**Kick-off: radio-controlled sports car that stands up as a robot, with a steering-wheel remote**

A large toy retailer wants this set for its own label, for children from six. It talks price with us every year and moves the order if a rival is cheaper, so this is a cheap product and every piece and assembly minute counts. Plan for 200,000 sets a year.

What the set must do:

- Drive and steer from the remote both as car and as robot, on smooth indoor floors, at 2.5 km/h or more.
- Change form in either direction from the remote within 3 s, and then hold its pose.
- As a car, fit the retailer's tray: at most 220 mm long, 100 mm wide and 60 mm high. As a robot, stand at least 140 mm tall.
- Run the car on 4.5 V from AA cells (14.5 mm across, up to 50.5 mm long). The remote uses AA cells too.
- Weigh no more than 450 g as a set, with cells.
- Keep the remote within 120 mm across its wheel, so that small hands reach the keys. It must work across a living room, 8 m.

Children will put fingers into the moving parts, fold the robot by hand and pull at its doors. The drive has to give way without hurting anyone, and nothing may break. The set must pass the toy safety standards for mechanical and electric toys: cells behind a door that needs a tool, screws that stay with the door, and no overheating when a wheel is held.

We have moulding, presswork, printing and assembly lines in house. Regular suppliers cover wire forming, fasteners, turned parts, die casting, circuit boards, small motors, sewn goods and packaging.

# The design

## What has to stay on the floor

The toy must drive in both forms, so the driven wheels cannot leave the ground. Standing the whole car on its tail would give height easily, but would lift the wheels. I keep the rear body, motors and cells down as a base and raise only the front.

A single arm would turn the chest through the same angle as itself and leave it facing the ceiling. Two arms keep it level. The roof turns 84° about a pivot 37.5 mm above the floor, and the underfloor, which becomes torso and legs, turns 103° about another pivot 36 mm further forward. Their lengths between pins are 103 and 88 mm. The chest moves 114 mm up and 77 mm back, and ends within half a degree of level. The roof's tip then stands 162 mm high. The head is fixed under that tip and comes up with it, so it needs no joint.

## Steering without the front wheels

The front wheels rise with the chest, so a steered front axle would work only as a car. Each rear wheel gets its own motor instead, and the speed difference steers. The front rests on a small caster, its roller 61.5 mm ahead of the rear axle. The front tyres hang 1.2 mm clear in the car, because they would resist turning if they carried weight.

The size 130 motors turn at 9,400 rpm unloaded on 4.5 V, about 7,500 at work. A 31 mm tyre needs 430 rpm for 2.5 km/h, which allows at most 17:1. Two stages, 8 to 32 and 8 to 30 teeth, give 15:1, so 500 rpm and 2.9 km/h. Each wheel gets 0.7 mN m × 15 × 0.81 = 8.5 mN m. With drag taken as a tenth of the 303 g robot's weight, it needs about 2.3 mN m.

## Lifting, holding and giving way

A spring could throw the robot up, but could not fold it again from the remote. A third motor does both. The moving parts weigh about 78 g at a mean lever of about 82 mm, or 0.06 N m. With the arm springs the lift needs about 0.08 N m.

A worm and three spur stages give 18 × (26/8)² × 32/8 = 760:1. With worm and gear losses the motor delivers 0.7 mN m × 166 = 0.116 N m at the roof pivot. The worm's lead angle of 4.9° is below the friction angle of about 8.5°, so it holds the pose without current.

The same worm would make a hand break the gears. A toothed face clutch therefore sits on the last shaft, after the worm. Its spring presses with 5.9 N and it starts to slip at 0.165 N m, twice the need; the peak is about 0.21 N m as the teeth ride up.

Moulded stops end the stroke. Running into them at full power would slip the clutch every time, so a finger on the right roof link trips a switch 3 to 11° early. The motor then creeps for 1 s on a third of the voltage, which gives at most 0.15 N m.

If the switch at the end of a stroke does not trip within 2 s, something may be caught, and the worm would hold it. The motor then runs back for 0.5 s, or until the other switch trips, and stops. On full cells that turns the roof back by about 30°. After a blocked closing this opens 13 mm at its rear seam; after a blocked rise it lowers the roof. Cells too weak to finish the stroke in 2 s set this off as well.

## Arms that need no motor

Each front wing, door and wheel is one arm on a 30 mm bar, with a guide link that keeps the door parallel. A motor per arm would add cost and wiring. Instead, cranks on the torso's upper ears slide a yoke in the chest by 8.8 mm as the torso turns, and the yoke pushes a 6.2 mm lever on each bar through 90°.

The yoke only pushes. A torsion spring at each elbow shuts the arm, so a child can pull a door open without loading yoke or crank. The spring also takes up the play in the four pins. The bar's holes are 29.9 mm apart and the link's 30.1 mm, so that under its load both work as 30.

## Pieces for 200,000 sets

At this volume injection moulding pays for its tools and gives bosses, hinges and relief in one shot. Formed sheet would need all of these added. Panels are ABS with a 1.3 mm wall. Drafted walls let them leave the tool, and side slides form what the main opening cannot.

Arm bars, guide links, the right roof link and the yoke are acetal, because they slide. In the gear trains acetal wheels run against nylon ones, since unlike plastics wear each other less. The left roof link with its toothed sector, the clutch pinion and the clutch gear are die-cast in zinc, because a hand that folds the robot would overload plastic teeth there. The zinc stays bare, and the right link is grey to match. Tyres are TPE, stretched over the rims.

Most hinge pins are headed from 2 mm steel wire, nickel-plated, knurled into one part and running in plain holes of the other. Ball bearings would add cost and do nothing at these loads. Cell contacts are stamped from 0.3 mm plated steel. Motors, switches, lamp, cells and screws are bought.

## Cells, leads and board

Three AA cells lie side by side across the floor, 19 to 48 mm ahead of the rear axle. Their 70 g keep the weight between wheels and caster. Springs take up the spread in cell length.

Each battery door screw has a 1.6 mm neck in a 1.9 mm hole, smaller than its 2.2 mm thread, so it stays with the door. A slide switch cuts the supply. A resettable fuse guards the car, and each wheel motor has its own, which trips at a stall.

The leads are soldered, because plugs cost more and need room. Walls and clips hold them away from the roof links. The lamp's pair crosses the torso's lower hinge with slack between two grips.

## The remote

Two AA cells lie across the back of the steering wheel's hub. Six keys cover forward, reverse, left, right and two for the change of form. The rim is 108 mm wide. A 170 mm whip aerial serves the 27 MHz sender; a shorter one would radiate less at this long wavelength.

## Building and opening it

The gearbox is built first as a unit with motors, clutch, limit switches and roof links. It goes onto the chassis, then the board, and the leads are soldered while everything is open. The trunk with its arms is pinned to the chassis. The rear body slides in under the links, and both rear wheels are pressed on at once so that the forces oppose each other. Roof and toe plate close the car.

A parent opens only the battery doors. Rear body and toe plate are screwed from below, but the pressed wheels and pins make deeper repair impractical. I accept that at this price.

## Check against the brief

- **Car size:** met, about 199 × 87 × 53 mm, with the aerial loop and door sills.
- **Robot height:** met, 162 mm.
- **Mass:** met by estimate, 303 g for the robot and 100 g for the remote, so 403 g of 450 g with cells.
- **Speed:** met by calculation, 2.9 km/h on a full 4.5 V; to be tested on used cells.
- **Steering in both forms:** to be tested. Play in linkage and arms can let the front tyres skim the floor, so it must first be added up against their 1.2 mm clearance.
- **Change of form:** met by calculation on a full 4.5 V; to be tested on used cells. The stroke takes 177 motor turns, or 1.4 s, and about 2.4 s with the creep. The worm holds the pose.
- **Supply:** met, three AA cells in the car (3 × 1.5 = 4.5 V) and two in the remote. They lie 14.6 mm apart, and a 50.5 mm cell leaves 4 mm of the 54.5 mm between contacts for its spring.
- **Remote width:** met, 108 mm.
- **Range of 8 m:** to be tested.
- **Fingers:** not met as drawn, and to be tested once changed. While closing, clutch and weight together give about 0.27 N m. If the clutch grips as hard as the next point estimates, the motor can reach its stall, 2.7 mN m × 166 = 0.45 N m, or 0.51 N m with the weight. That is 5 N at the chest hinge, but about 20 N at the roof's rear seam, 25 mm from the pivot, and more closer in. The motor runs back if its limit switch does not trip in time, but until then a trapped finger can take this force for up to 2 s. A cover must therefore keep fingers off the links' pivots and the open gear pair there. Its shape has still to be worked out, as links and roof need room for their whole 84° swing close to the gear case. The model below does not have this cover, and cannot be released without it. A finger caught after the switch trips is still held, by at most 0.15 + 0.06 = 0.21 N m or 2 N at the chest hinge, until the remote or a hand lifts the roof. So is a finger caught while the motor runs back from a blocked rise, as that closes the roof, and then by up to the 0.51 N m above. Both cases stay open: the control must sense the blocked motor by its current, tell a finger from the end stop and free the finger, which is still to be worked out. The torso also closes over the toe plate near its own pivot, and that gap needs a guard too.
- **Folding by hand:** missed at the upright stop, and to be tested; by calculation the gears hold. I estimate up to 0.57 N m at the link, or 59 N on the last gear pair. One sector tooth then sees about 6 × 59 × 0.83 / (4.6 × 0.91²) = 77 MPa, which would leave no margin in acetal, as that yields at about 65 MPa. The clutch gear takes 59 × 8 / 26 = 18 N on teeth only 2.8 mm wide, or about 6 × 18 × 1.02 / (2.8 × 0.81²) = 60 MPa, and moist nylon yields at about 45 MPa. Sector, clutch pinion and clutch gear are therefore zinc, which yields at about 200 MPa; this costs more. The acetal pinion that meets the clutch gear sees about 6 × 18 × 0.76 / (2.8 × 0.87²) = 39 MPa. The clutch's slip, zinc on zinc, must be measured, as must the strength of these gears. The stop is a 4.2 mm ABS post, 14 mm from the pivot. Only 5 N rearward on the standing roof's tip puts 45 N on it, 7.4 mm out, or 45 × 7.4 / 7.1 = 47 MPa, and ABS yields at about 45 MPa. The post must become thicker or be held at both ends.
- **Pulling the doors:** the yoke and cranks stay unloaded when a door is pulled open, but an arm pulled to the rear on the robot presses on both. Their strength, and that of bars and door lugs, isn't shown; it must be worked out for a child's pull, then tested.
- **Safety standards:** door and screws are designed to them; heating at a stall is to be tested.
- **Cost:** not costed; pieces, tools and assembly minutes must be priced before release.

Two more weak spots are my own trade-offs. The skids ahead of the caster clear the floor by only 1 mm, so carpet and door sills will stop the car. The creep torque is only a tenth below the clutch's slip, so spring tolerance matters. This stays open: the creep torque must be set lower, between the lift's 0.08 N m and the slip of the weakest spring.

design.py (build123d, millimetres) builds the pieces and their assembly, and ends with product, the parts list, where each made piece names the folder of its shop programs. Its other words: bodies: what moves as one, the first standing still; joins: how the copies of a body hold; joints: a tree, each at 0 in the pose drawn; stops: copies that meet at the end of a range; loops: pins that close a linkage; couples: gears, screws, belts and cables; followers: pushed along until they touch; rolls: how it runs on the floor; springs: their two ends; cables: drawn only; order: each copy with the way it comes from, and how far; show: about six seconds of the product at work; along: threaded on before the wire is fixed; beside: lies by the product; yearly: how many are made in a year; spec: the ratings, loads, sizes and flows of such a product; drives: what moves each axis. Part 1 of 4:

FILE: design.py
"""Radio-controlled sports car that stands up as a robot, with its steering-wheel remote.

x is the robot's left, y its rear, z up; the origin lies on the floor under the rear axle.
Roof, chest and arms are drawn where they lie in the car, and the linkage lifts them into place.
"""

import cmath
import math
from functools import cache

from build123d import *


# Mouldings and fasteners
WALL = 1.3
DRAFT = 0.7
GAP = 0.5  # between panels that move
PIN = 2
PIN_RUN, PIN_CLOSE = 2.2, 2.1  # the arms and the caster take the closer hole
PIN_PRESS = 1.98
PIN_HEAD, PIN_HEAD_H = 3.4, 0.7
SHORT_PIN, CASTER_PIN, LONG_PIN, AXLE = 7, 10, 12.5, 26
SCREW, PILOT, CLEAR = 2.2, 1.75, 2.4
BOSS = 4.4
SCREW_WELL = 4.9  # room for a screw's head
JOURNAL = 4.2  # front hubs, roof link spigots
LEAD_IN = 0.4

# Wheels
WHEELBASE = 118
TYRE_D, TYRE_W, RIM_D, RIM_DRAFT = 31, 10.5, 26, 1.2
WHEEL_X = 32  # inner edge of the tyres
REAR_HUB = (0, TYRE_D / 2)
FRONT_HUB = (-WHEELBASE, TYRE_D / 2 + 1.2)  # the front tyres hang clear, so that the rear wheels can steer
ARCH = TYRE_D / 2 + 1
TREAD_BLOCKS, TREAD_ROWS = 48, 6
FRONT_SPOKES, REAR_SPOKES = 12, 10

# Lift linkage, (y, z) in the car
ROOF_PIVOT = (-18, 37.5)
TORSO_PIVOT = (-54, 33.5)
ROOF_PIN = (-120, 23)
TORSO_PIN = (-138, 7)
LIFT = 84
LINK_X = (18, 20.8)  # the goosenecks' plates
LINK_TOP, LINK_SCREW, LINK_PEGS = 39, (23.1, -46.5), ((15.5, -40), (15.5, -52))  # a driver passes beside the torso
STOP_R, STOP_ANGLE, STOP_D, STOP_TAIL = 14, 265, 4, 3.2  # the left link's tail meets this post when the robot stands
POST_TOP = TORSO_PIVOT[1] + 4.4  # the shut roof rests on the torso's posts
ROOF_SWING = 24.7  # radius of the seam between roof and rear body
POST_X = (23.4, 27)
EAR_X = (16, 20.2)
WEB_X = (12.5, 15.6)  # the chest frame's webs

# Arms, (x, y) in the car
SHOULDER = (23.5, -130)
GUIDE = (27.5, -136.5)
BAR = 30
BAR_Z, BAR_T = (17, 25.3), 2.5
BAR_WINDOW = (BAR - 7.6, BAR - 5.4, BAR_Z[0] + 1.9, BAR_Z[1] - 1.9)
GUIDE_H = 2.5
TAKE_UP = (PIN_CLOSE - PIN) / 2  # the arm spring pulls the bar and pushes the guide link, so each eye lies this far off its pin
LEVER, LEVER_ANGLE, LEVER_POST = 6.2, 225, 2.8
POST_Z = (14.8, 16.6)  # where the yoke meets the bar's post, which clears the lying torso
CRANK, CRANK_ANGLE, CRANK_D, CRANK_X = 5.6, 143, 4.8, 17.3  # on the torso's ears
YOKE_Z = (10.2, 12.8)
SHELF_Z, SHELF_X, PIN_WAY = 10.7, 21, 3.8  # the box under each shoulder, and the way through it for the waist pin
SHOULDER_PIN_Z = 9.3
ARM_SPRING_Z, ARM_WIRE, ARM_COIL_R, ARM_PITCH, ARM_TURNS = 20.3, 0.4, 2.3, 0.52, 8  # at the elbow
COIL_ROOM, SPRING_RIB = 3.6, (5.5, 1)  # where its legs bear on bar and door, from the elbow
ARM_LEGS, ARM_WOUND = (9, 4.2), 195  # wound up so far with the arm out: 7.4 N mm, and 4 N mm with the door shut
TUB_X, TUB_WALL = 30, 1.1

# Chassis
FLOOR = 2
SEAT = FLOOR + 3.2  # top of the screw wells
CELL_Y, CELL_Z, CELL_L = (-48.2, -33.6, -19), 10.75, 50.3  # IEC R6 (AA) cells
TROUGH = 7.45
CONTACT_T, CONTACT_BAR, CONTACT_W, CONTACT_TOP = 0.3, 2.3, 7, 10.9
CONTACT_LUG, LUG_HOLE, LUG_HOLE_D = (2.6, 15.5), 14.1, 1.2  # width and height of the solder lug
CELL_SPRING = dict(wire=0.45, outer=4.6, active_coils=4, free_length=8, fitted_length=4.2)  # 3.8 N on the shortest cell; it can go solid without a set
CONTACT_BARB = ((0, 0.5), (0.25, 0.5), (0, 1.5))
CONTACT_Z = FLOOR + WALL + 0.2
WELL_X = (CELL_L + CELL_SPRING["fitted_length"]) / 2 + CONTACT_T
DOOR_SCREW, DOOR_SCREW_L = (32.4, -32), 9.5
NECK_D, NECK_L, CAPTIVE = 1.6, 4.8, 1.9  # a door screw's neck lies in a hole that is smaller than its thread
BODY_SCREWS, BODY_SEAT = ((33, -22), (31.5, 24)), 24
TOE_SCREW = (14.5, -60.4)
BOARD_SCREW, BOARD_Z, BOARD_T, BOARD_LUG = (8.5, -40.9), 22.5, 1, 1.1
RECEIVER_PADS = {
    "supply": ((20.5, -45.2), (-15.2, -42.4)),
    "left motor": ((-20.5, -47.3), (-20.5, -45.2)),
    "right motor": ((20.5, -49.4), (20.5, -47.3)),
    "lift motor": ((-20.5, -49.4), (-20.5, -51.5)),
    "car limit": ((-13.2, -39.8), (-15.6, -39.8)),
    "robot limit": ((-13.2, -37.4), (-15.6, -37.4)),
    "lamp": ((15.6, -37.4), (13.2, -37.4)),
    "aerial": ((20.5, -51.5),),
}
CASE_SCREW, CASE_LUG_Z = (21.3, 27.8), 7.5
SWITCH_AT, SWITCH_SIZE, SWITCH_Z, SWITCH_TRAVEL = (32.2, -43.6), (5.6, 11, 5), 5.3, 3
CASTER_Y, CASTER_TRAIL, ROLLER_D, ROLLER_W = -65.5, 4, 6, 3.6
CASTER_Z, SWIVEL = (9, 15.3), 15.2  # its bearing, and the room that it turns in
GUARD_X, GUARD_Y, GUARD_Z, LEAD_SLOT = 22.9, (-38, -13), 25.5, 0.8  # a wall keeps the leads from the links, and clips hold them to it

# Gears, module 0.6, pressure angle 20
MODULE, SHIFT, BACKLASH = 0.6, 0.4, 0.07
PINION, IDLER, AXLE_GEAR = 8, 32, 30
WORM_WHEEL, LIFT_GEAR, SECTOR = 18, 26, 32
SECTOR_W, SECTOR_ROOT_R, PINION_ROOT_R = 5, 0.3, 0.2  # the last stage bears the clutch's slip when a hand folds the robot
WORM_D, WORM_L, WORM_Z = 7, 8, 31.7
CLUTCH_ELEVATION = 50  # the clutch shaft lies so far below and ahead of the roof pivot
CLUTCH_X, CLUTCH_TEETH, CLUTCH_TOOTH, CLUTCH_R, CLUTCH_RAMP = 8.4, 8, 0.7, 3.9, 55
CLUTCH_SPRING = dict(wire=0.5, outer=3.7, active_coils=9, free_length=12.8, fitted_length=10)
CASE_X, CASE_WIDE_X, CASE_WALL, LID_X = 12, 15.5, 1.2, 24.9
CASE_FLOOR = 3.4
GEAR_PIN, IDLER_PIN, ROLLER_PIN = 20, 12, 6.6
SCREW_L, CASE_SCREW_L = 6.5, 19
MOTOR_RPM, MOTOR_RATED, MOTOR_STALL = 9400, 0.0007, 0.0027  # the 6 V winding on 4.5 V; N m
MESH, WORM_MESH, FRICTION = 0.9, 0.3, 0.15  # greased
CASE_SCREWS = ((-11.3, 22.5), (8, 36.1))
LID_SCREWS = ((8.7, 5.7), (29.2, 20.05))
MOTOR_D, MOTOR_FLATS, MOTOR_L, MOTOR_BOSS, MOTOR_SHAFT_L = 20.1, 15.1, 25, 6.1, 9  # size 130
MOTOR_Z = (12.4, 27.7)  # left and right wheel motor
LIFT_MOTOR = (1, 29.8)  # (y, z) of its front face
LEAD_HOLE, LEAD_GRIP = (-7, 6.1), (-33, 30.5)  # for the lift motor's leads, and the lamp's
WORM_WHEEL_Z = 36
AXLE_SEAT, AXLE_FLOAT = 12.4, 0.2  # floor of each half axle's inner bearing
FINGER, FINGER_D, FINGER_ANGLE = 10, 3, 322  # on the right roof link, in the car
LIMIT_SIZE, LIMIT_PITCH = (10, 5, 4.4), 5
LIMIT_HINGE, LIMIT_REACH, LIMIT_SLOPE, LIMIT_TOUCH = (-4, 3.8), 10.8, 30, 8  # its lever, and where the finger meets it
LIMIT_PUSH, LIMIT_STOP = 20, 30  # degrees of the lever; it switches at 11 +-5, which is 3 to 11 degrees before the lift's stop

# Remote, face up, about the middle of its red keys
REMOTE_AT, REMOTE_TURNED = (135, 55), 35
RIM = ((21, -43.3, 20), (41, -26.5, 40), (50, 1, 45), (43, 29.5, 45), (19, 48.6, 50))
RIM_W, RIM_R, RIM_FOOT = 11, 4.6, -49
RIM_BACK, PARTING, RIM_FRONT = 11.5, 18, 27.4
HUB = ((11.5, -28), (21.4, -22.6, 3), (23.4, -19.4), (27, -15, 6), (31, -9.5, 2), (31, 19, 12), (22, 30, 6), (16, 33.4, 2), (10, 31, 2), (4, 35, 9))
HUB_FACE, PAD_FACE = 27, 31
SPOKE = (-7, 10.8)
PAD = ((9, -22, 14), (20, -9, 22), (21.6, 14.6, 7), (6, 18.2, 40))
REMOTE_CELL_Y = (-2.8, 11.8)
REMOTE_DOOR_SCREWS = ((0, -16), (0, 25))
REMOTE_SCREWS = ((41.2, 28.3), (39.2, -25.4))
SENDER_Z, SENDER_SCREW, SENDER_PADS = 19.5, (14.5, 4.5), ((13.4, -12.4), (16, -12.4))
BUTTON_H, BUTTON_TRAVEL, KEY_FLANGE, KEY_PLAY = 4.3, 0.25, 1, 0.3
KEYS = {  # outline, place of the switch, and how far that is turned
    "forward": (((-32.4, 8.2, 0.7), (-25.4, 8, 0.7), (-25.8, -0.4, 0.7), (-27.6, -0.7, 0.7), (-32.4, 6.6, 0.7)), (-27.4, 3.8), 90),
    "reverse": (((-38.7, 3.7, 0.7), (-34.5, 6, 0.7), (-29.2, -2.7, 0.7), (-33.4, -4.2, 0.7)), (-34.4, 0), 90),
    "left": (((26.4, 5.4, 0.7), (29.3, 8.5, 0.7), (34.4, 8, 0.7), (34.6, 3.8, 0.7), (27.1, 3.6, 0.7)), (31, 5.6), 0),
    "right": (((28.3, 1.8, 0.7), (34.8, 1.8, 0.7), (34.8, -2.6, 0.7), (28.5, -2.6, 0.7)), (31.4, -1.2), 0),
    "lift": (((1.7, -9.6, 0.7), (9.6, -6, 9), (9.6, 6, 9), (1.7, 9.6, 0.7)), (5.2, 0), 90),
}
AERIAL_D, AERIAL_Y, AERIAL_L, AERIAL_R, AERIAL_FOOT = 1.2, 28, 170, 1.5, 4  # the whip aerial
TIP_D, TIP_L, TIP_GRIP, AERIAL_FLAT = 4.6, 9, 7, 3  # the tip is moulded over the wire's flattened end

# Skins: nets of control points (x, y, z) in the car, left half, from the middle outward
BONNET = (
    ((3, -153.9, 3), (10, -152.7, 3), (19, -150.4, 3), (26, -148.2, 3), (33, -145.2, 3), (38.5, -142.2, 3), (41, -137.5, 3), (41.6, -130, 3)),
    ((3, -153.7, 11), (10, -152.5, 11), (19, -150.2, 11), (26, -148, 11), (32.9, -145, 11), (38.3, -142, 11), (40.8, -137.4, 11), (41.4, -130, 11)),
    ((3, -153.4, 18), (10, -152.2, 17.6), (19, -150, 17.4), (26, -147.7, 17.8), (32.8, -144.7, 18.2), (38.1, -141.7, 18.6), (40.6, -137.2, 18.6), (41.2, -130, 18)),
    ((3, -153, 22.6), (10, -150.2, 20.6), (19, -146, 19.8), (26, -143.3, 20.4), (32.6, -140.2, 21.2), (37.6, -137.6, 21.8), (40.2, -134.5, 22), (41, -128, 22)),
    ((3, -150, 24.6), (10, -147.8, 23.8), (19, -145, 25), (26, -142.3, 26.4), (32.2, -139.2, 27.6), (36.8, -136.4, 27.8), (39.4, -132.5, 27), (40.6, -126, 26)),
    ((3, -143, 27.2), (10, -142, 26.4), (18.5, -139.5, 27.3), (25, -136.5, 30), (31, -134, 32.2), (35.4, -131.5, 32.2), (38.6, -128.5, 30.6), (40.3, -123.5, 28)),
    ((3, -134, 29.6), (10, -133, 29.4), (18, -131, 30), (24, -128.5, 33), (30, -126, 36.4), (34.6, -124.5, 36.4), (38.2, -122.5, 34), (40.2, -120, 30)),
    ((3, -116, 32), (10, -116, 32), (18, -116, 32), (24, -116, 34.5), (29.5, -115, 38), (34.3, -114.5, 38), (37.8, -114, 35.2), (40, -113, 31)),
    ((3, -105, 34), (10, -105, 34), (18, -105, 34), (24, -105, 35.6), (29, -105, 38), (33, -105, 38), (36.5, -105, 35), (39, -105, 31)),
    ((3, -95, 35), (10, -95, 35), (18, -95, 35), (24, -95, 36), (28.5, -95, 37.6), (32, -95, 37.4), (35, -95, 34.5), (38, -95, 31)),
)
ROOF = (
    ((4, -147, 25.4), (11, -147, 25.2), (18, -147, 24.8), (23, -147, 24.3), (26.5, -147, 23), (28.5, -147, 21), (29.5, -147, 18)),
    ((4, -134, 30.4), (11, -134, 30), (18, -134, 29.4), (23, -134, 28.8), (26.5, -134, 27.6), (28.5, -134, 25), (29.5, -134, 22)),
    ((4, -121, 32.8), (11, -121, 32.3), (18, -121, 31.6), (23, -121, 31.2), (26.5, -121, 30.4), (28.5, -121, 28.5), (29.5, -121, 25)),
    ((4, -106, 38.8), (11, -106, 38.2), (18, -106, 36.8), (23, -106, 35.3), (26.5, -106, 34), (28.5, -106, 32), (29.5, -106, 28)),
    ((4, -90, 45.4), (11, -90, 44.9), (18, -90, 43.7), (23.3, -90, 42), (26.2, -90, 39.5), (28.3, -90, 36), (29.5, -90, 31)),
    ((4, -74, 49), (11, -74, 48.7), (18, -74, 47.8), (23.8, -74, 46.6), (26.4, -74, 43), (28.3, -74, 38), (29.5, -74, 32)),
    ((4, -56, 49.8), (11, -56, 49.5), (18, -56, 48.8), (24, -56, 47.3), (26.6, -56, 44), (28.3, -56, 38.7), (29.5, -56, 33)),
    ((4, -40, 48.9), (11, -40, 48.7), (18, -40, 48.1), (24, -40, 46.6), (27, -40, 43.5), (28.4, -40, 39), (29.5, -40, 33)),
    ((4, -26, 48.1), (11, -26, 47.9), (18, -26, 47.4), (24, -26, 46), (27, -26, 43), (28.4, -26, 39), (29.5, -26, 33)),
)
REAR = (
    ((5, -70, 47), (14, -70, 47), (22, -70, 46.6), (27.5, -70, 45.3), (31, -70, 41), (34.6, -70, 33), (36.8, -70, 22), (38.2, -70, 12), (40, -70, 2)),
    ((5, -46, 47.6), (14, -46, 47.6), (22, -46, 47.2), (27.5, -46, 45.3), (31, -46, 41), (34.6, -46, 33), (36.8, -46, 22), (38.2, -46, 12), (40, -46, 2)),
    ((5, -33, 47.2), (14, -33, 47.1), (22, -33, 46.8), (28, -33, 45), (32.5, -33, 41), (36.2, -33, 33.5), (37.6, -33, 23), (38.4, -33, 12), (39.8, -33, 2)),
    ((5, -22, 46.6), (14, -22, 46.5), (21, -22, 45.9), (27, -22, 43.4), (33, -22, 40), (37.8, -22, 35), (39.4, -22, 25), (39.9, -22, 13), (40.4, -22, 2)),
    ((5, -10, 45.9), (14, -10, 45.6), (21, -10, 44.2), (27, -10, 41.8), (34, -10, 40.8), (40, -10, 37), (41.7, -10, 28), (42.1, -10, 15), (42.4, -10, 2)),
    ((5, 3, 44.8), (14, 3, 44.4), (21, 3, 42.8), (27, 3, 41.6), (34, 3, 41.2), (40.3, 3, 37.8), (41.7, 3, 29), (42.1, 3, 15), (42.4, 3, 2)),
    ((5, 16, 42.4), (14, 16, 42), (21, 16, 41.4), (27, 16, 40.8), (33.5, 16, 40.2), (39.2, 15, 36.6), (40.7, 15, 28), (41.1, 15, 15), (41.4, 15, 2)),
    ((5, 31.5, 39.4), (14, 31, 39.4), (21, 30, 39.3), (27, 28.5, 39), (32.3, 26.5, 38.2), (37, 23.5, 34.5), (38.8, 22.5, 26), (39.5, 22, 14), (39.9, 22, 2)),
    ((5, 33.7, 33), (14, 33.4, 33), (21, 32.8, 33), (27, 31.8, 32.5), (32, 30.3, 31.5), (35.8, 28.3, 29), (37.6, 26.8, 22), (38.4, 26, 12), (38.9, 25.5, 2)),
    ((5, 34.2, 20), (14, 33.9, 20), (21, 33.3, 20), (26, 32.6, 19), (30, 31.8, 17), (33, 30.9, 14), (35, 30.1, 10), (36, 29.7, 6), (36.8, 29.3, 2)),
)
WING = (
    ((8, 18, 46), (24, 17, 46), (36, 15, 45.6), (44, 12.5, 45)),
    ((8, 28, 47.4), (24, 27.5, 47.4), (36, 26, 47), (44, 24, 46.4)),
    ((8, 40, 53.6), (24, 39.5, 53.6), (36, 38.5, 53), (44, 37, 52.4)),
)
# Side panels: x at each of the heights, one row for each y
DOOR_Z = (3, 9, 16, 23, 29, 34, 37.5, 39.5)
DOOR_X = {
    -141: (40.6, 40.4, 40.2, 39, 36, 33, 31, 30),
    -134: (41.8, 41.7, 41.5, 40.8, 39, 35.5, 32.5, 31),
    -124: (42.3, 42.3, 42.2, 42, 41.4, 38.3, 34, 32),
    -112: (42.2, 42.2, 42.2, 42, 41.3, 38.3, 33.8, 31.4),
    -101: (41.6, 41.4, 41.2, 40.6, 39.2, 35.8, 31.8, 29.8),
    -91: (40.2, 39.2, 37.6, 39.6, 37.5, 34.2, 31.2, 29.5),
    -77: (40, 39.4, 35.6, 37.4, 36.8, 33.6, 31.1, 29.5),
    -63: (40, 39, 37, 34.8, 35.4, 33.3, 31.1, 29.7),
    -50: (39.5, 38.3, 36.6, 35.3, 34.6, 33.3, 31.4, 30),
    -35: (39, 38, 36.5, 35.4, 34.6, 33.2, 31.4, 30.1),
}
CHEEK_Z = (2, 9, 16, 23, 29, 34, 39, 50)
CHEEK_X = {
    -72: (37, 35.8, 33.6, 32.2, 31.4, 30.2, 27.9, 24),
    -50: (37, 35.8, 33.8, 32.4, 31.6, 30.2, 27.9, 24),
    -38: (37, 35.8, 34, 32.7, 31.7, 30.3, 28, 24.5),
    -28: (38, 37.3, 36.4, 35.5, 34.6, 33.2, 30.8, 27),
}
# The torso's front as it stands: y at each of the x, one row for each z
TORSO_X = (2, 9, 17, 26)
TORSO_Y = {
    32: (-58.6, -58.6, -58.6, -58.2),
    50: (-60, -60, -59.8, -59),
    62: (-65, -62, -60.8, -59.5),
    76: (-68, -65, -61.8, -59.5),
    86: (-67, -64.8, -61.4, -59),
    98: (-69.8, -66.4, -62.4, -59.5),
    108: (-67.8, -66, -63.4, -61),
    116: (-65.5, -64.5, -63, -61),
}
TORSO_BACK = -55.5
TORSO_SCREWS, LAMP_Z, LAMP_LEGS = ((0, 89), (0, 77)), 53.5, 2.54

# Seams and outlines; a third number rounds that corner
FENDER_SEAM = ((-138.4, 0), (-138.4, 21, 14), (-133, 29.5, 20), (-122, 34.5, 30), (-106, 35.7, 30), (-98.5, 36.5))
DOOR_REAR = ((-70, 37.4), (-38.5, 37.6, 6), (-36.5, 25.5, 12), (-50, 18.3, 20), (-60.5, 15.2, 0.6), (-58.5, 12.8, 0.6), (-65, 9.6, 2), (-64.6, 4.8))
C_LINE = ((-55.5, 12), (-41, 17.4, 25), (-31.6, 26, 14), (-32.4, 40.5, 10), (-42, 45))
CHEEK_EDGE = ((-66, 3.8), (-54.3, 37.1))
COWL = ((8.8, -144, 3), (8.8, -131.5, 1.5), (19, -126.5, 14), (24.6, -116, 25), (28.6, -100))
WINDSCREEN = ((9, -121.5, 25), (24.4, -109, 18), (26.2, -102, 2), (22, -88.5, 1.5), (8, -86.5, 60))
SIDE_WINDOW = ((26.7, -92), (24.4, -83, 20), (25.1, -64, 50), (27.2, -44.6, 1.5), (31, -44.3), (31, -92))
HEADLAMP = ((14.8, 21.3, 0.4), (33, 22.6, 1), (35.3, 23.8, 0.8), (35, 26.3, 0.8), (17.4, 23.9, 1))
HORSESHOE = ((6.3, 9), (6.1, 20.4, 6))
BONNET_SCREW, BONNET_SEAT = (10, -148), 14
HEAD_AT = (0, -134.9, 24.9)  # middle of the head's back
HEAD_SOCKET, HEAD_DEEP = ((3.8, -6, 1.4), (4.8, 1, 3), (3.4, 6, 2.6)), 4.2
DECK_EDGE = -22
CREASE, ARCH_LIP = 0.35, 2.4  # height of the ridges on the panels, and width of the lips round the wheels
SIDE_VENT, MESH_PITCH = ((-27, 6.2), (-20.2, 6.2), (-20.4, 20.2), (-22, 20.2)), 1.4
WING_TABS = ((-19, 4), (26.5, 4))  # y and length


# ---------------------------------------------------------------- features


def spot(axis, u, v, w):
    """The point at w along the axis, with the two other coordinates in their order."""
    return Vector({"x": (w, u, v), "y": (u, w, v), "z": (u, v, w)}[axis])


def polar(centre, radius, degrees):
    p = complex(*centre) + cmath.rect(radius, math.radians(degrees))
    return p.real, p.imag


def whole(half):
    """An outline that is symmetric about x = 0, from its left half."""
    return (*half, *((-p[0], *p[1:]) for p in reversed(half) if p[0]))


def outline(axis, points, w, grow=0.0):
    """A closed wire of lines and corner arcs across the axis, offset outward by grow."""
    at = [complex(*p[:2]) for p in points]
    count = len(at)
    ways = [(at[(k + 1) % count] - at[k]) / abs(at[(k + 1) % count] - at[k]) for k in range(count)]
    turns = [cmath.phase(ways[k] / ways[k - 1]) for k in range(count)]
    out = -1j * grow * math.copysign(1, sum(turns))
    want = [p[2] * math.tan(abs(t) / 2) if len(p) > 2 and abs(t) > 0.01 else 0 for p, t in zip(points, turns)]
    share = [min(1, 0.9 * abs(at[(k + 1) % count] - at[k]) / (want[k] + want[(k + 1) % count] or 1e-9)) for k in range(count)]
    corners = []
    for k, (p, t) in enumerate(zip(at, turns)):
        a, b, leg = ways[k - 1], ways[k], want[k] * min(share[k - 1], share[k])
        mid = (a + b) / abs(a + b)
        flat = [p - a * leg + a * out, p + mid * (1j * leg * math.tan(t / 4) + out), p + b * leg + b * out] if leg else [p + mid * out / math.cos(t / 2)]
        corners.append([spot(axis, q.real, q.imag, w) for q in flat])
    edges = []
    for corner, following in zip(corners, corners[1:] + corners[:1]):
        edges += [Edge.make_three_point_arc(*corner)] if len(corner) > 1 else []
        edges.append(Edge.make_line(corner[-1], following[0]))
    return Wire(edges)


def prism(axis, points, a, b, draft=DRAFT, grow=0.0):
    """An outline drawn from a to b along the axis; it narrows toward b by the draft."""
    if not draft:
        return Solid.extrude(Face(outline(axis, points, a, grow)), spot(axis, 0, 0, b - a))
    return Solid.make_loft([outline(axis, points, a, grow), outline(axis, points, b, grow - abs(b - a) * math.tan(math.radians(draft)))], ruled=True)


def box(u0, u1, v0, v1, r=0):
    return tuple((u, v, r) for u, v in ((u0, v0), (u1, v0), (u1, v1), (u0, v1)))


def peg(axis, centre, d, a, b, draft=DRAFT):
    """A round boss or hole, d across at a, narrowing toward b."""
    plane = Plane(spot(axis, *centre, a), z_dir=spot(axis, 0, 0, b - a))
    if not draft:
        return Solid.make_cylinder(d / 2, abs(b - a), plane)
    return Solid.make_cone(d / 2, d / 2 - abs(b - a) * math.tan(math.radians(draft)), abs(b - a), plane)


def pilot(axis, centre, a, b):
    """The cored hole for a tapping screw that enters at a."""
    return peg(axis, centre, PILOT + 0.07, a, b)


def funnel(axis, centre, d, mouth, way, size=LEAD_IN):
    """The lead-in of a hole that runs from its mouth in that way (1 or -1) along the axis."""
    return peg(axis, centre, d + 2 * size, mouth, mouth + way * (size + 0.05), 45)


def rod(a, b, d):
    return Solid.make_cylinder(d / 2, (Vector(b) - Vector(a)).length, Plane(a, z_dir=Vector(b) - Vector(a)))


def both(*shapes):
    """The shapes and their mirror images on the right side."""
    return [s for shape in shapes for s in (shape, shape.mirror(Plane.YZ))]


def join(*shapes):
    add(shapes, clean=False)


def cut(*shapes):
    add(shapes, clean=False, mode=Mode.SUBTRACT)


def keep(shape):
    add(shape, clean=False, mode=Mode.INTERSECT)


def common(a, b):
    return Compound(a.intersect(b).solids())


def mirrored(net):
    return tuple((*((-x, y, z) for x, y, z in reversed(row)), *row) for row in net)


def blend(points, t):
    """The point at t (0 to 1) on the quadratic B-spline of these control points."""
    spans = len(points) - 2
    k = max(0, min(int(t * spans), spans - 1))
    s, (a, b, c) = t * spans - k, points[k : k + 3]
    return (a if k == 0 else (a + b) / 2) * (1 - s) ** 2 + b * 2 * s * (1 - s) + (c if k == spans - 1 else (b + c) / 2) * s**2


@cache
def samples(net):
    """Points on a skin, each with its outward normal."""
    rows = [[Vector(p) for p in row] for row in net]
    along, across, step = 3 * len(rows) - 5, 3 * len(rows[0]) - 5, 0.02
    grid = []
    for u in (k / along for k in range(along + 1)):
        before, here, after = ([blend(column, u + du) for column in zip(*rows)] for du in (-step, 0, step))
        grid.append([(blend(here, v), (blend(after, v) - blend(before, v)).cross(blend(here, v + step) - blend(here, v - step)).normalized()) for v in (k / across for k in range(across + 1))])
    point, normal = grid[along // 2][across // 2]
    sign = math.copysign(1, normal.dot(point - Vector(0, -50, 15) if abs(normal.Y) > 0.9 else Vector(point.X, 0, point.Z - 15)))
    return [[(p, n * sign) for p, n in row] for row in grid]


@cache
def surface(net, lift=0.0):
    """A skin, or the face that lies lift outside it."""
    return Face.make_surface_from_array_of_points([[p + n * lift for p, n in row] for row in samples(net)], tol=0.02, min_deg=3, max_deg=3)


@cache
def panel(net, outer=0.0, inner=-WALL):
    """The solid between two offsets of a skin."""
    faces = surface(net, outer), surface(net, inner)
    rims = [Face.make_surface_from_curves(a, b) for a, b in zip(faces[0].edges(), faces[1].edges())]
    return Solid(Shell([*faces, *rims])).fix()


def swept(net, lift, way):
    return Solid.extrude(surface(net, lift), way)


def under(shape, net, near, depth=WALL / 2):
    """The part of a boss or rib that lies on the side of the point near, ending so deep in the panel's wall."""
    return min(shape.split(surface(net, -depth), keep=Keep.ALL), key=lambda part: (part.center() - Vector(near)).length)


def relief(net, stencil, height):
    """What a stencil takes from a layer on the skin: a pad if height is positive, else the cutter for a recess."""
    return common(panel(net, height, -WALL / 2) if height > 0 else panel(net, 0.6, height), stencil)


def ridges(net, axis, span, *lines):
    """Creases on a skin, each along an open line that is seen along the axis."""
    return [relief(net, prism(axis, band(line, 0.7), *span, 0), CREASE) for line in lines]


def band(line, width):
    """The outline of a strip to the left of an open line."""
    at = [complex(*p[:2]) for p in line]
    ways = [(b - a) / abs(b - a) for a, b in zip(at, at[1:])]
    side = [p + 2j * width * (a + b) / abs(a + b) ** 2 for p, a, b in zip(at, ways[:1] + ways, ways + ways[-1:])]
    return (*line, *((q.real, q.imag, *p[2:]) for q, p in zip(side[::-1], line[::-1])))


@cache
def toothed(count, root_r):
    """An involute wheel with a tooth on +x. Pinions are shifted out by as much as their wheels are shifted in."""
    shift, pressure = SHIFT if count == PINION else -SHIFT, math.radians(20)
    base, root = MODULE * count / 2 * math.cos(pressure), MODULE * (count / 2 - 1.25 + shift)
    tip = MODULE * (count / 2 + (0.85 if count == PINION else 1) + shift)
    involute = lambda a: math.tan(a) - a
    half = lambda r: math.degrees((math.pi / 2 + 2 * shift * math.tan(pressure) - BACKLASH / MODULE) / count + involute(pressure) - involute(math.acos(min(base / r, 1))))
    edges = []
    for k in range(count):
        rise, fall, following = ([polar((0, 0), r, 360 * n / count + side * half(r)) for r in (root, base, (base + tip) / 2, tip)] for n, side in ((k, -1), (k, 1), (k + 1, -1)))
        edges += [Edge.make_line(*rise[:2]), Edge.make_three_point_arc(*rise[1:]), Edge.make_line(rise[3], fall[3])]
        edges += [Edge.make_three_point_arc(*fall[:0:-1]), Edge.make_line(fall[1], fall[0]), Edge.make_line(fall[0], following[0])]
    face = Face(Wire(edges))
    return face.fillet_2d(root_r, [v for v in face.vertices() if math.hypot(v.X, v.Y) < root + 0.01]) if root_r else face


def gear(count, z0, z1, root_r=0):
    return Solid.extrude(toothed(count, root_r).moved(Pos(0, 0, z0)), (0, 0, z1 - z0))


def ring(inner, outer, a, b):
    return peg("z", (0, 0), outer, a, b, 0).cut(peg("z", (0, 0), inner, a, b, 0))


# ---------------------------------------------------------------- places that follow from the sizes


def apart(*counts):
    return MODULE * sum(counts) / 2


def bearing(a, b):
    return math.degrees(math.atan2(b[1] - a[1], b[0] - a[0]))


def meet(a, from_a, b, from_b):
    """The point at these distances from a and b, to the left of the way from a to b."""
    d = math.dist(a, b)
    return polar(a, from_a, bearing(a, b) + math.degrees(math.acos((from_a**2 + d**2 - from_b**2) / (2 * from_a * d))))


def meshed(driver, teeth, turned, follower, its_teeth):
    """The angle at which a wheel's gap faces the driver's tooth."""
    line = bearing(driver, follower)
    return line + 180 + 180 / its_teeth - (turned - line) * teeth / its_teeth


def about_x(centre, degrees):
    return Pos(0, *centre) * Rot(degrees, 0, 0) * Pos(0, -centre[0], -centre[1])


DOOR = tuple(tuple((x, y, z) for x, z in zip(row, DOOR_Z)) for y, row in DOOR_X.items())
CHEEK = tuple(tuple((x, y, z) for x, z in zip(row, CHEEK_Z)) for y, row in CHEEK_X.items())
TORSO = mirrored(tuple(tuple((x, y, z) for x, y in zip(TORSO_X, row)) for z, row in TORSO_Y.items()))
BONNET, ROOF, REAR, WING = (mirrored(net) for net in (BONNET, ROOF, REAR, WING))

ROOF_PIN_UP = polar(ROOF_PIVOT, math.dist(ROOF_PIVOT, ROOF_PIN), bearing(ROOF_PIVOT, ROOF_PIN) - LIFT)
TORSO_PIN_UP = meet(TORSO_PIVOT, math.dist(TORSO_PIVOT, TORSO_PIN), ROOF_PIN_UP, math.dist(ROOF_PIN, TORSO_PIN))
TORSO_SWING = (bearing(TORSO_PIVOT, TORSO_PIN) - bearing(TORSO_PIVOT, TORSO_PIN_UP)) % 360
CHEST_TILT = bearing(ROOF_PIN_UP, TORSO_PIN_UP) - bearing(ROOF_PIN, TORSO_PIN)
ROOF_UP = about_x(ROOF_PIVOT, -LIFT)
CHEST_UP = Pos(0, *ROOF_PIN_UP) * Rot(CHEST_TILT, 0, 0) * Pos(0, -ROOF_PIN[0], -ROOF_PIN[1])
CRANK_Y, POST_Y = polar(TORSO_PIN, CRANK, CRANK_ANGLE)[0], polar(SHOULDER, LEVER, LEVER_ANGLE)[1]
CRANK_UP = polar(TORSO_PIN_UP, CRANK, CRANK_ANGLE - TORSO_SWING)
YOKE_TRAVEL = polar(TORSO_PIN, CRANK, CRANK_ANGLE - TORSO_SWING - CHEST_TILT)[0] - CRANK_Y
ARM_SWING = LEVER_ANGLE - 180 + math.degrees(math.asin((POST_Y + YOKE_TRAVEL - SHOULDER[1]) / LEVER))
ELBOW, GUIDE_END = (polar(p, BAR, 90) for p in (SHOULDER, GUIDE))

IDLER_AT = (math.sqrt(apart(PINION, AXLE_GEAR) ** 2 - (sum(MOTOR_Z) / 2 - REAR_HUB[1]) ** 2), sum(MOTOR_Z) / 2)
MOTOR_AT = [(IDLER_AT[0] + math.sqrt(apart(PINION, IDLER) ** 2 - (z - IDLER_AT[1]) ** 2), z) for z in MOTOR_Z]
WORM_WHEEL_AT = (LIFT_MOTOR[0] - WORM_D / 2 - apart(WORM_WHEEL) + SHIFT * MODULE, WORM_WHEEL_Z)
CLUTCH_AT = polar(ROOF_PIVOT, apart(PINION, SECTOR), 180 + CLUTCH_ELEVATION)
MID_AT = meet(CLUTCH_AT, apart(PINION, LIFT_GEAR), WORM_WHEEL_AT, apart(PINION, LIFT_GEAR))
RECEIVER_OUTLINE = whole(((22, -53), (22, -44), (17.3, -41), (17.3, -36)))
STOP_AT = polar(ROOF_PIVOT, STOP_R, STOP_ANGLE)

# The arm spring's legs leave its coil at these angles: one bears on the door's rib, the other on the bar's edge.
ARM_LEG_ANGLES = tuple(
    (bearing((0, 0), edge) - turned - way * math.degrees(math.acos((ARM_COIL_R + ARM_WIRE / 2 + 0.01) / math.hypot(*edge)))) % 360
    for edge, turned, way in ((SPRING_RIB, 0, 1), ((-BAR_T / 2, -COIL_ROOM), ARM_SWING, -1))
)
ARM_WRAP = 360 * ARM_TURNS + ARM_LEG_ANGLES[0] - ARM_LEG_ANGLES[1]
ARM_RISE = ARM_PITCH * ARM_WRAP / 360


# ---------------------------------------------------------------- body panels


def swing_disc(grow, x0, x1):
    return peg("x", ROOF_PIVOT, 2 * (ROOF_SWING + grow), x0, x1, 0)


def headlamp_slot(grow=0.0):
    return prism("y", HEADLAMP, -150, -132, DRAFT, grow + 0.1)


def make_bonnet():
    with BuildPart() as bonnet:
        join(panel(BONNET))
        cut(prism("z", whole((*COWL, (29, -90))), 20, 45, 0, GAP))
        cut(prism("z", box(-45, 45, -99.3, -90), 20, 45, 0))
        cut(*both(prism("x", (*FENDER_SEAM, (-90, 37), (-90, 0)), 30.6, 46, 0, GAP - 0.15)))
        # horseshoe, air intakes and lower lip
        join(common(prism("y", whole(HORSESHOE), -151.5, -154.7, 6, 1.9), prism("x", ((-154.9, 9), (-154.3, 24), (-151.5, 24), (-151.8, 9)), -10, 10, 0)))
        cut(prism("y", whole(((6.5, 0), (6.5, 1), *HORSESHOE[1:])), -158, -147, 0))
        cut(prism("y", whole(((45, 0), (45, 7), (27, 7, 2), (22, 14.5, 2), (8.3, 14.7), (8.1, 9))), -158, -128, 0))
        cut(*both(headlamp_slot()))
        join(relief(BONNET, prism("z", whole(((0.5, -151), (1.1, -145.4))), 22, 32, 0), 0.5))  # spine
        vee, brow = ((7, -150.4), (10.6, -143.4, 20), (13.6, -134, 14), (21, -128.8)), ((14, -144.6), (22, -141.6, 20), (33, -135.6))
        join(*both(*ridges(BONNET, "z", (20, 40), vee, brow)))
        join(*both(*ridges(BONNET, "z", (17, 23), ((9.4, -150.9), (19, -148.2, 30), (31, -143.1, 12), (36, -139.8)))))  # under the lamps
        for y, length, width in ((-131.5, 7, 3.6), (-123, 3, 4), (-116.5, 2.4, 3.6), (-111, 2, 3)):  # louvres
            cut(*both(relief(BONNET, prism("z", box(32 - width / 2, 32 + width / 2, y - length / 2, y + length / 2, 0.9), 26, 42, 0), -0.35)))
        rib = common(prism("x", ((-141, 26.4), (-126, 26.4), (-107, 33), (-107, 42), (-141, 42)), 27, 31, 0), prism("z", box(28.3, 29.5, -145, -100), 42, 26))
        join(*both(under(rib, BONNET, (29, -125, 10)).cut(headlamp_slot(0.5)).solids().sort_by(SortBy.VOLUME)[-1]))  # a rib under each wing
        # beside it a boss holds the shoulder pin's upper end
        foot = BAR_Z[1] + 0.2
        prop = peg("z", SHOULDER, 5.8, 38, foot).fuse(prism("z", box(SHOULDER[0] + 2, 29, SHOULDER[1] - 0.6, SHOULDER[1] + 0.6), 38, foot + 1))
        join(*both(under(prop, BONNET, (*SHOULDER, 10))))
        cut(*both(peg("z", SHOULDER, PIN_CLOSE, foot, SHOULDER_PIN_Z + GEAR_PIN + 0.4, 0), funnel("z", SHOULDER, PIN_CLOSE, foot, 1)))
        join(*both(under(peg("z", BONNET_SCREW, BOSS + 0.3, 32, BONNET_SEAT), BONNET, (*BONNET_SCREW, 0))))
        cut(*both(pilot("z", BONNET_SCREW, BONNET_SEAT, BONNET_SEAT + 6.2)))
    return bonnet.part


def make_left_headlamp():
    face = ((13, -147.2), (19, -144.9, 20), (26, -142.3, 20), (32, -139.2, 10), (38, -134.6))
    with BuildPart() as lamp:
        join(headlamp_slot(-0.03))
        keep(prism("z", band(face, 1.5), 18, 30, 0))
        cut(prism("z", box(34.9, 40, -140, -130), 18, 30, 0))
        lenses = prism("z", band(face, 0.9), 18, 30, 0).moved(Pos(0, -0.55, 0))
        for k in range(4):
            x, z = 19.6 + 4.3 * k, 22.9 + 0.43 * k
            join(common(lenses, prism("y", box(x - 1.6, x + 1.6, z - 0.65, z + 0.65, 0.3), -150, -130, 0)))
    return lamp.part


def make_right_headlamp():
    return mirror(make_left_headlamp(), Plane.YZ)


def make_grille():
    front, pitch = -154, 1.25
    with BuildPart() as grille:
        join(prism("y", whole(((6.38, 9), HORSESHOE[1])), front, front + 2, 0, -0.03))
        # the honeycomb is a field of small pits
        pits = [(pitch * (i + k % 2 / 2), 10 + pitch * 0.75 * k) for k in range(11) for i in range(-5, 5)]
        pits = [(x, z) for x, z in pits if math.hypot(x, max(z - 14.4, 0)) < 5.4 and math.hypot(x / 3, (z - 17.6) / 1.7) > 1]
        cut(Compound([prism("y", [polar(p, 0.45, a) for a in (0, 90, 180, 270)], front, front + 0.3, 0) for p in pits]))
        with BuildSketch(Plane.XZ.offset(-front)):  # badge
            with Locations((0, 17.6)):
                Ellipse(2.3, 1.2)
        extrude(amount=0.3)
    return grille.part


def make_roof():
    bead = ((26, -95), (23.6, -83.4, 20), (24.4, -64, 60), (26.5, -43.4))
    hatch = ((6.5, -68), (20, -72, 1), (20.5, -50.5, 1), (13, -49, 3), (6, -56, 3))
    lug_x = WEB_X[0] - 0.3
    with BuildPart() as roof:
        join(panel(ROOF))
        keep(prism("z", whole((*COWL, (28.8, -99), (32, -98), (32, -38), (21, -38), (21, -30.3, 1))), 20, 55, 0))
        cut(prism("x", ((-112, 20), (-110, 32.6), (-101, 34.9), (-97, 37.2), (-20, 37.4), (-20, 20)), -35, 35, 0))
        cut(*both(swing_disc(GAP / 2, 21, 35)))
        # glass, hatches and the beads over the side windows
        cut(relief(ROOF, prism("z", whole(WINDSCREEN), 28, 52, 0), -0.3))
        cut(*both(relief(ROOF, prism("z", SIDE_WINDOW, 34, 52, 0), -0.25)))
        cut(*both(relief(ROOF, prism("z", hatch, 40, 55, 0), -0.2)))
        join(*both(relief(ROOF, prism("z", band(bead, -0.55), 34, 52, 0), 0.3)))
        spine = common(prism("z", whole(((1, -64), (2.6, -30.6))), 47, 52, 6), prism("x", ((-65, 46), (-65, 49.3), (-30, 50.2), (-30, 46)), -4, 4, 0))
        join(under(spine, ROOF, (0, -45, 60)))
        join(*both(*ridges(ROOF, "z", (26, 40), ((9.4, -127), (17.4, -122, 14), (23, -114.4)))))
        # the lump on the cowl is the back of the head
        lump = prism("z", whole(((3, -143.6, 2), (8.4, -140, 2), (7.6, -128, 2), (3, -124, 2))), 25, 36, 6, 0.2)
        crown = prism("x", ((-146, 20), (-146, 28.4), (-140, 30.8, 8), (-122, 33.9), (-122, 20)), -10, 10, 0)
        join(under(common(lump, crown), ROOF, (0, -135, 50)))
        for x, half, nose, tail in ((0, 1.8, -142, -126), (5.4, 1.3, -138, -127.6), (-5.4, 1.3, -138, -127.6)):  # its crest and horns
            ramp = prism("x", ((nose, 29.6), (nose + 3, 31.7, 4), (tail, 34.4), (tail, 32.2), (nose + 3, 30.2)), x - 2, x + 2, 0)
            join(common(ramp, prism("z", box(x - half, x + half, nose - 1, tail + 0.6), 29, 35, 9)))
        # an oval sleeve goes into the head's back
        sleeve = whole([(x, HEAD_AT[1] - z, r) for x, z, r in HEAD_SOCKET])
        high, low = 36, HEAD_AT[2] - HEAD_DEEP + 0.2
        grow = (high - HEAD_AT[2]) * math.tan(math.radians(DRAFT)) - 0.03
        join(under(prism("z", sleeve, high, low, DRAFT, grow).cut(prism("z", sleeve, low, high, DRAFT, -1.1)), ROOF, (0, -135, 0)))
        # lugs for the chest and bosses for the links
        lug = ((ROOF_PIN[0] - 2.7, ROOF_PIN[1] - 2.7, 2.8), (ROOF_PIN[0] + 2.7, ROOF_PIN[1] - 2.7, 2.8), (ROOF_PIN[0] + 6, 40), (ROOF_PIN[0] - 3.4, 40))
        blade = common(prism("x", lug, lug_x - 4, lug_x + 1, 0), prism("z", box(lug_x - 2.6, lug_x, -130, -105), 20, 41, -DRAFT, -0.05))
        join(*both(under(blade, ROOF, (11, -120, 10))))
        cut(peg("x", ROOF_PIN, PIN_PRESS, -15, 15, 0))
        for at in (LINK_SCREW, *LINK_PEGS):
            join(*both(under(peg("z", at, BOSS + 0.2, 53, LINK_TOP), ROOF, (*at, 0))))
        cut(*both(pilot("z", LINK_SCREW, LINK_TOP, LINK_TOP + 5.1)))
        join(*both(*(peg("z", at, CLEAR - 0.06, LINK_TOP, LINK_TOP - 2.6, 2) for at in LINK_PEGS)))
        # two feet stand on the torso's posts and carry the car's nose
        join(*both(under(prism("z", box(POST_X[0], 34, TORSO_PIVOT[0] - 1.4, TORSO_PIVOT[0] + 0.2), 53, POST_TOP + 0.01), ROOF, (24, TORSO_PIVOT[0], 30))))
        ribs = panel(ROOF, -WALL / 2, -WALL - 1.2)
        join(common(ribs, prism("z", box(-0.6, 0.6, -84, -40), 53, 40)))
        for y in (-86, -74):  # ribs across the inside, deeper behind the side windows
            join(*both(common(ribs, prism("z", box(4, 21, y - 0.55, y + 0.55), 53, 38)), under(prism("z", box(20, 34, y - 0.6, y + 0.6), 53, 40.5), ROOF, (21, y, 30))))
    return roof.part


def make_head():
    """Face toward -y; the origin is the middle of its back."""
    skull = lambda r: Solid.revolve(Face(outline("x", ((0, 1.6), (0, 1.5 - r), (-r - 2.7, 1.8 - r, r - 0.8), (-r - 2.7, 1.6)), 0)), 360, Axis((0, 0, 1.6), (0, 1, 0)))
    mask = whole(((6, 0), (5.7, -5, 2), (0, -9.4)))
    crest, brow, horn = whole(((0, -0.4), (1.5, 2.4), (2.2, 10))), ((1.3, 1.3), (5.2, 4), (4.6, 5.8), (1.9, 3.6)), ((3.2, 5.8), (5.7, 3.8), (6.3, 6.8), (4.3, 8.4))
    plate = lambda shape, r: common(skull(r), prism("y", shape, 0.3, -11, 1))
    with BuildPart() as head:
        join(skull(6.9), common(prism("z", mask, 0.4, -8, 3).moved(Pos(0, 0.5)), prism("y", box(-8, 8, -7.8, 2), 0, -10, 2)))
        join(plate(crest, 7.6), *both(plate(brow, 7.4), plate(horn, 7.9)))
        join(common(prism("y", whole(((3, -8.9), (4, -6.5))), 0.2, -10, 1), prism("z", mask, -10, -6, 0, 0.1)))  # chin guard
        join(*both(prism("y", ((4.2, -7.6, 0.6), (6.3, -6.8, 0.8), (7, -1.6, 0.8), (5, -1.3)), 0.1, -5.6, 2)))  # cheek guards
        cut(*both(prism("y", ((1.2, -0.9), (4.7, -0.7), (5, 0.7), (1.4, 0.2)), -10, -6.4, 1)))  # eyes
        cut(prism("y", box(-2.4, 2.4, -5.2, -4.2), -10, -7.3, 1))  # mouth
        cut(prism("y", box(-12, 12, -12, 12), 0, 6, 0))
        cut(prism("y", whole(HEAD_SOCKET), 0, -HEAD_DEEP))
    return head.part

def make_rear_body():
    (front, sill), (top_y, top_z) = CHEEK_EDGE
    recess = ((-75, sill - 1), (-64.1, sill - 1), (-64.1, sill + 1.2), (-60, sill + 1.2), *C_LINE, (-42, 55), (-75, 55))
    backing = ((-75, 2), (-58.6, 2), (-54.4, 11), (-40.4, 16.2, 26), (-30.6, 25.4, 15), (-30, 52), (-75, 52))
    with BuildPart() as body:
        join(panel(REAR))
        # the cheeks lie deeper, so that the doors pass over them
        filler = common(swept(CHEEK, -WALL, (14, 0, 0)), prism("x", backing, 44, 20, 0))
        join(*both(under(common(filler, prism("x", box(-68, -29, 3, 49), 20, 44, 0)), REAR, (25, -50, 20))))
        holder = box(SWITCH_AT[0] + 1.5, SWITCH_AT[0] + 2.8, SWITCH_AT[1] - 2.5, SWITCH_AT[1] + 2.5)
        join(prism("z", holder, 17, SWITCH_Z + SWITCH_SIZE[2] + 0.1))  # it keeps the power switch in its pocket
        cut(*both(common(swept(CHEEK, 0, (14, 0, 0)), prism("x", recess, 44, 20, 1, 0.1))))
        flange = prism("x", ((front, sill), (top_y, top_z), (top_y + 1.5, top_z), (front + 1.5, sill)), WELL_X + 1.75, 40, 0).moved(Pos(0, -0.3, 0))
        join(*both(flange.cut(swept(CHEEK, -WALL / 2, (14, 0, 0)))))
        cut(prism("x", ((-80, -1), (40, -1), (40, sill), (front, sill), (top_y, top_z), (-42, top_z), (-42, 56), (-80, 56)), -50, 50, 0))
        cut(prism("z", whole(((21.5, -50), (21.5, DECK_EDGE, 2))), 40, 55, 0))
        scoop = ((-33, 22.4), (-32, 23.8), (-16.4, 25.3, 1.5), (-16.6, sill + 0.1), (-19.4, sill + 0.1), (-20, 21.6, 1.5))
        join(*both(under(common(prism("x", scoop, 34, 43), prism("z", ((30, -36), (38.2, -36), (41.7, -20), (41.9, -10), (30, -10)), 2, 30)), REAR, (60, -20, 20))))
        join(*both(relief(REAR, common(peg("x", REAR_HUB, 2 * (ARCH + ARCH_LIP) + 1, 36, 45, 0), prism("x", box(-25, 25, 16, 40), 35, 46, 0)), CREASE)))
        cut(peg("x", REAR_HUB, 2 * ARCH + 1, -50, 50, 0))
        cut(prism("x", ((-ARCH - 0.85, 0), (-ARCH - 0.55, REAR_HUB[1]), (10, BODY_SEAT), (40, BODY_SEAT), (40, 0)), -50, 50, 0))
        # sill, side vent with its mesh, bead, filler cap, creases and louvres
        join(*both(prism("z", ((37.4, -64), (42, -64, 1), (41.2, -52, 20), (40.7, -19.2), (39.3, -19.2), (38.7, -58), (36.4, -60)), sill, sill + 1.3, 0)))
        for hollow in (SIDE_VENT, ((-36.5, 6.2), (-28.2, 6.2), (-23, 21), (-31.6, 21, 2), (-35.6, 17.5, 3))):
            cut(*both(relief(REAR, prism("x", hollow, 34, 44, 0), -0.3)))
        (front_y, low), (rear_y, _), _, (peak_y, high) = SIDE_VENT
        pits = [(rear_y - MESH_PITCH * (i + 0.7 + k % 2 / 2), low + MESH_PITCH * (0.6 + 0.85 * k)) for k in range(11) for i in range(4)]
        pits = [(y, z) for y, z in pits if y - 0.6 > front_y + (peak_y - front_y) * (z - low) / (high - low)]
        cut(*both(relief(REAR, Compound([prism("x", [polar(p, 0.55, a) for a in (0, 90, 180, 270)], 34, 44, 0) for p in pits]), -0.5)))
        join(*both(relief(REAR, prism("x", band(C_LINE, -1), 26, 44, 0, -0.12), 0.35)))
        cut(prism("x", box(-50, -35, top_z - 0.1, 56), -50, 50, 0).cut(swing_disc(-GAP / 2, -51, 51)))
        for d in (6.4, 3.6):
            cut(*both(relief(REAR, ring(d - 1.2, d, 38, 50).moved(Pos(26.6, -28)), -0.3)))
        join(*both(*ridges(REAR, "z", (36, 50), ((32.2, -23), (31.6, -10, 60), (31.6, 8, 40), (29.6, 21)))))
        cut(*both(relief(REAR, prism("z", ((2.6, -20.4), (17, -19.4, 2), (10, 4, 3), (2.6, 6)), 40, 50, 0), -0.25)))  # sunk beside the fin
        cut(*both(*(relief(REAR, prism("z", box(25.6, 30, y - 1, y + 1, 0.5), 36, 50, 0), -0.3) for y in (-8, -2.5, 3, 8.5))))
        for y, length in WING_TABS:
            cut(prism("z", box(-0.9, 0.9, y - length / 2, y + length / 2), 50, 35, 0))
        for at in BODY_SCREWS:
            join(*both(under(peg("z", at, BOSS + 0.5, 47, BODY_SEAT), REAR, (*at, 0))))
            cut(*both(pilot("z", at, BODY_SEAT, BODY_SEAT + 10)))
    return body.part


def make_wing():
    plate = ((13, 52.6), (38, 52.8, 1), (37.4, 48, 10), (34.6, 35, 20), (31.8, BODY_SEAT - 2), (25, BODY_SEAT - 2), (24.6, 43.4, 1), (19.6, 44.2), (13.4, 50.6))
    fin = ((-28.5, 47), (-28.5, 48), (20, 51.6, 100), (37.6, 53.4), (37.6, 51.4), (27, 47), (19.5, 45.9), (18.6, 48.6), (-12, 46.8), (-15, 44), (-21.8, 44), (-21.8, 47))
    with BuildPart() as wing:
        join(common(panel(WING, 0, -1.4), prism("z", whole(((22, 19.6, 60), (39.4, 17), (40.6, 19.8), (41.6, 19.8), (41.6, 35.6), (22, 37.6, 60))), 40, 58, 0)))
        join(relief(WING, prism("z", band(((-41.4, 35.4), (-22, 37.4, 60), (22, 37.4, 60), (41.4, 35.4)), -1.3), 40, 58, 0), 0.6))  # trailing lip
        cut(relief(WING, prism("z", band(((-36, 30), (-22, 31.6, 60), (22, 31.6, 60), (36, 30)), 0.6), 40, 58, 0), -0.25))  # the flap's seam
        for x, y, end in ((21.5, 20, 36.5), (37.5, 17.6, 35.4)):  # fences
            fence = common(prism("x", ((y, 42), (y, 46.8), (y + 2.5, 50.6, 1), (end, 52.9), (end, 42)), x - 2, x + 2, 0), prism("z", box(x - 0.8, x + 0.8, 10, 40), 41, 54))
            join(*both(under(fence, WING, (x, 25, 70))))
        join(*both(common(prism("x", plate, 38, 45, 0), prism("z", box(40.8, 42.8, 5, 45), 53, 20))))
        join(*both(prism("z", box(40.3, 41.5, 19.5, 21.2), 45.6, 52.4)))  # a rib ties the plate to the blade's corner
        spine = common(prism("x", fin, -2, 2, 0), prism("z", box(-1.3, 1.3, -30, 40), 43.9, 54)).fuse(prism("z", box(-1.25, 1.25, 23, 30), 47.4, 36))
        join(max(spine.cut(swept(REAR, 0.05, (0, 0, -9))).solids(), key=lambda part: part.volume))
        for (y, length), (low, high) in zip(WING_TABS, ((44.8, 47), (37.2, 41))):
            join(prism("z", box(-0.87, 0.87, y - length / 2 + 0.05, y + length / 2 - 0.05), high, low, 0))
    return wing.part
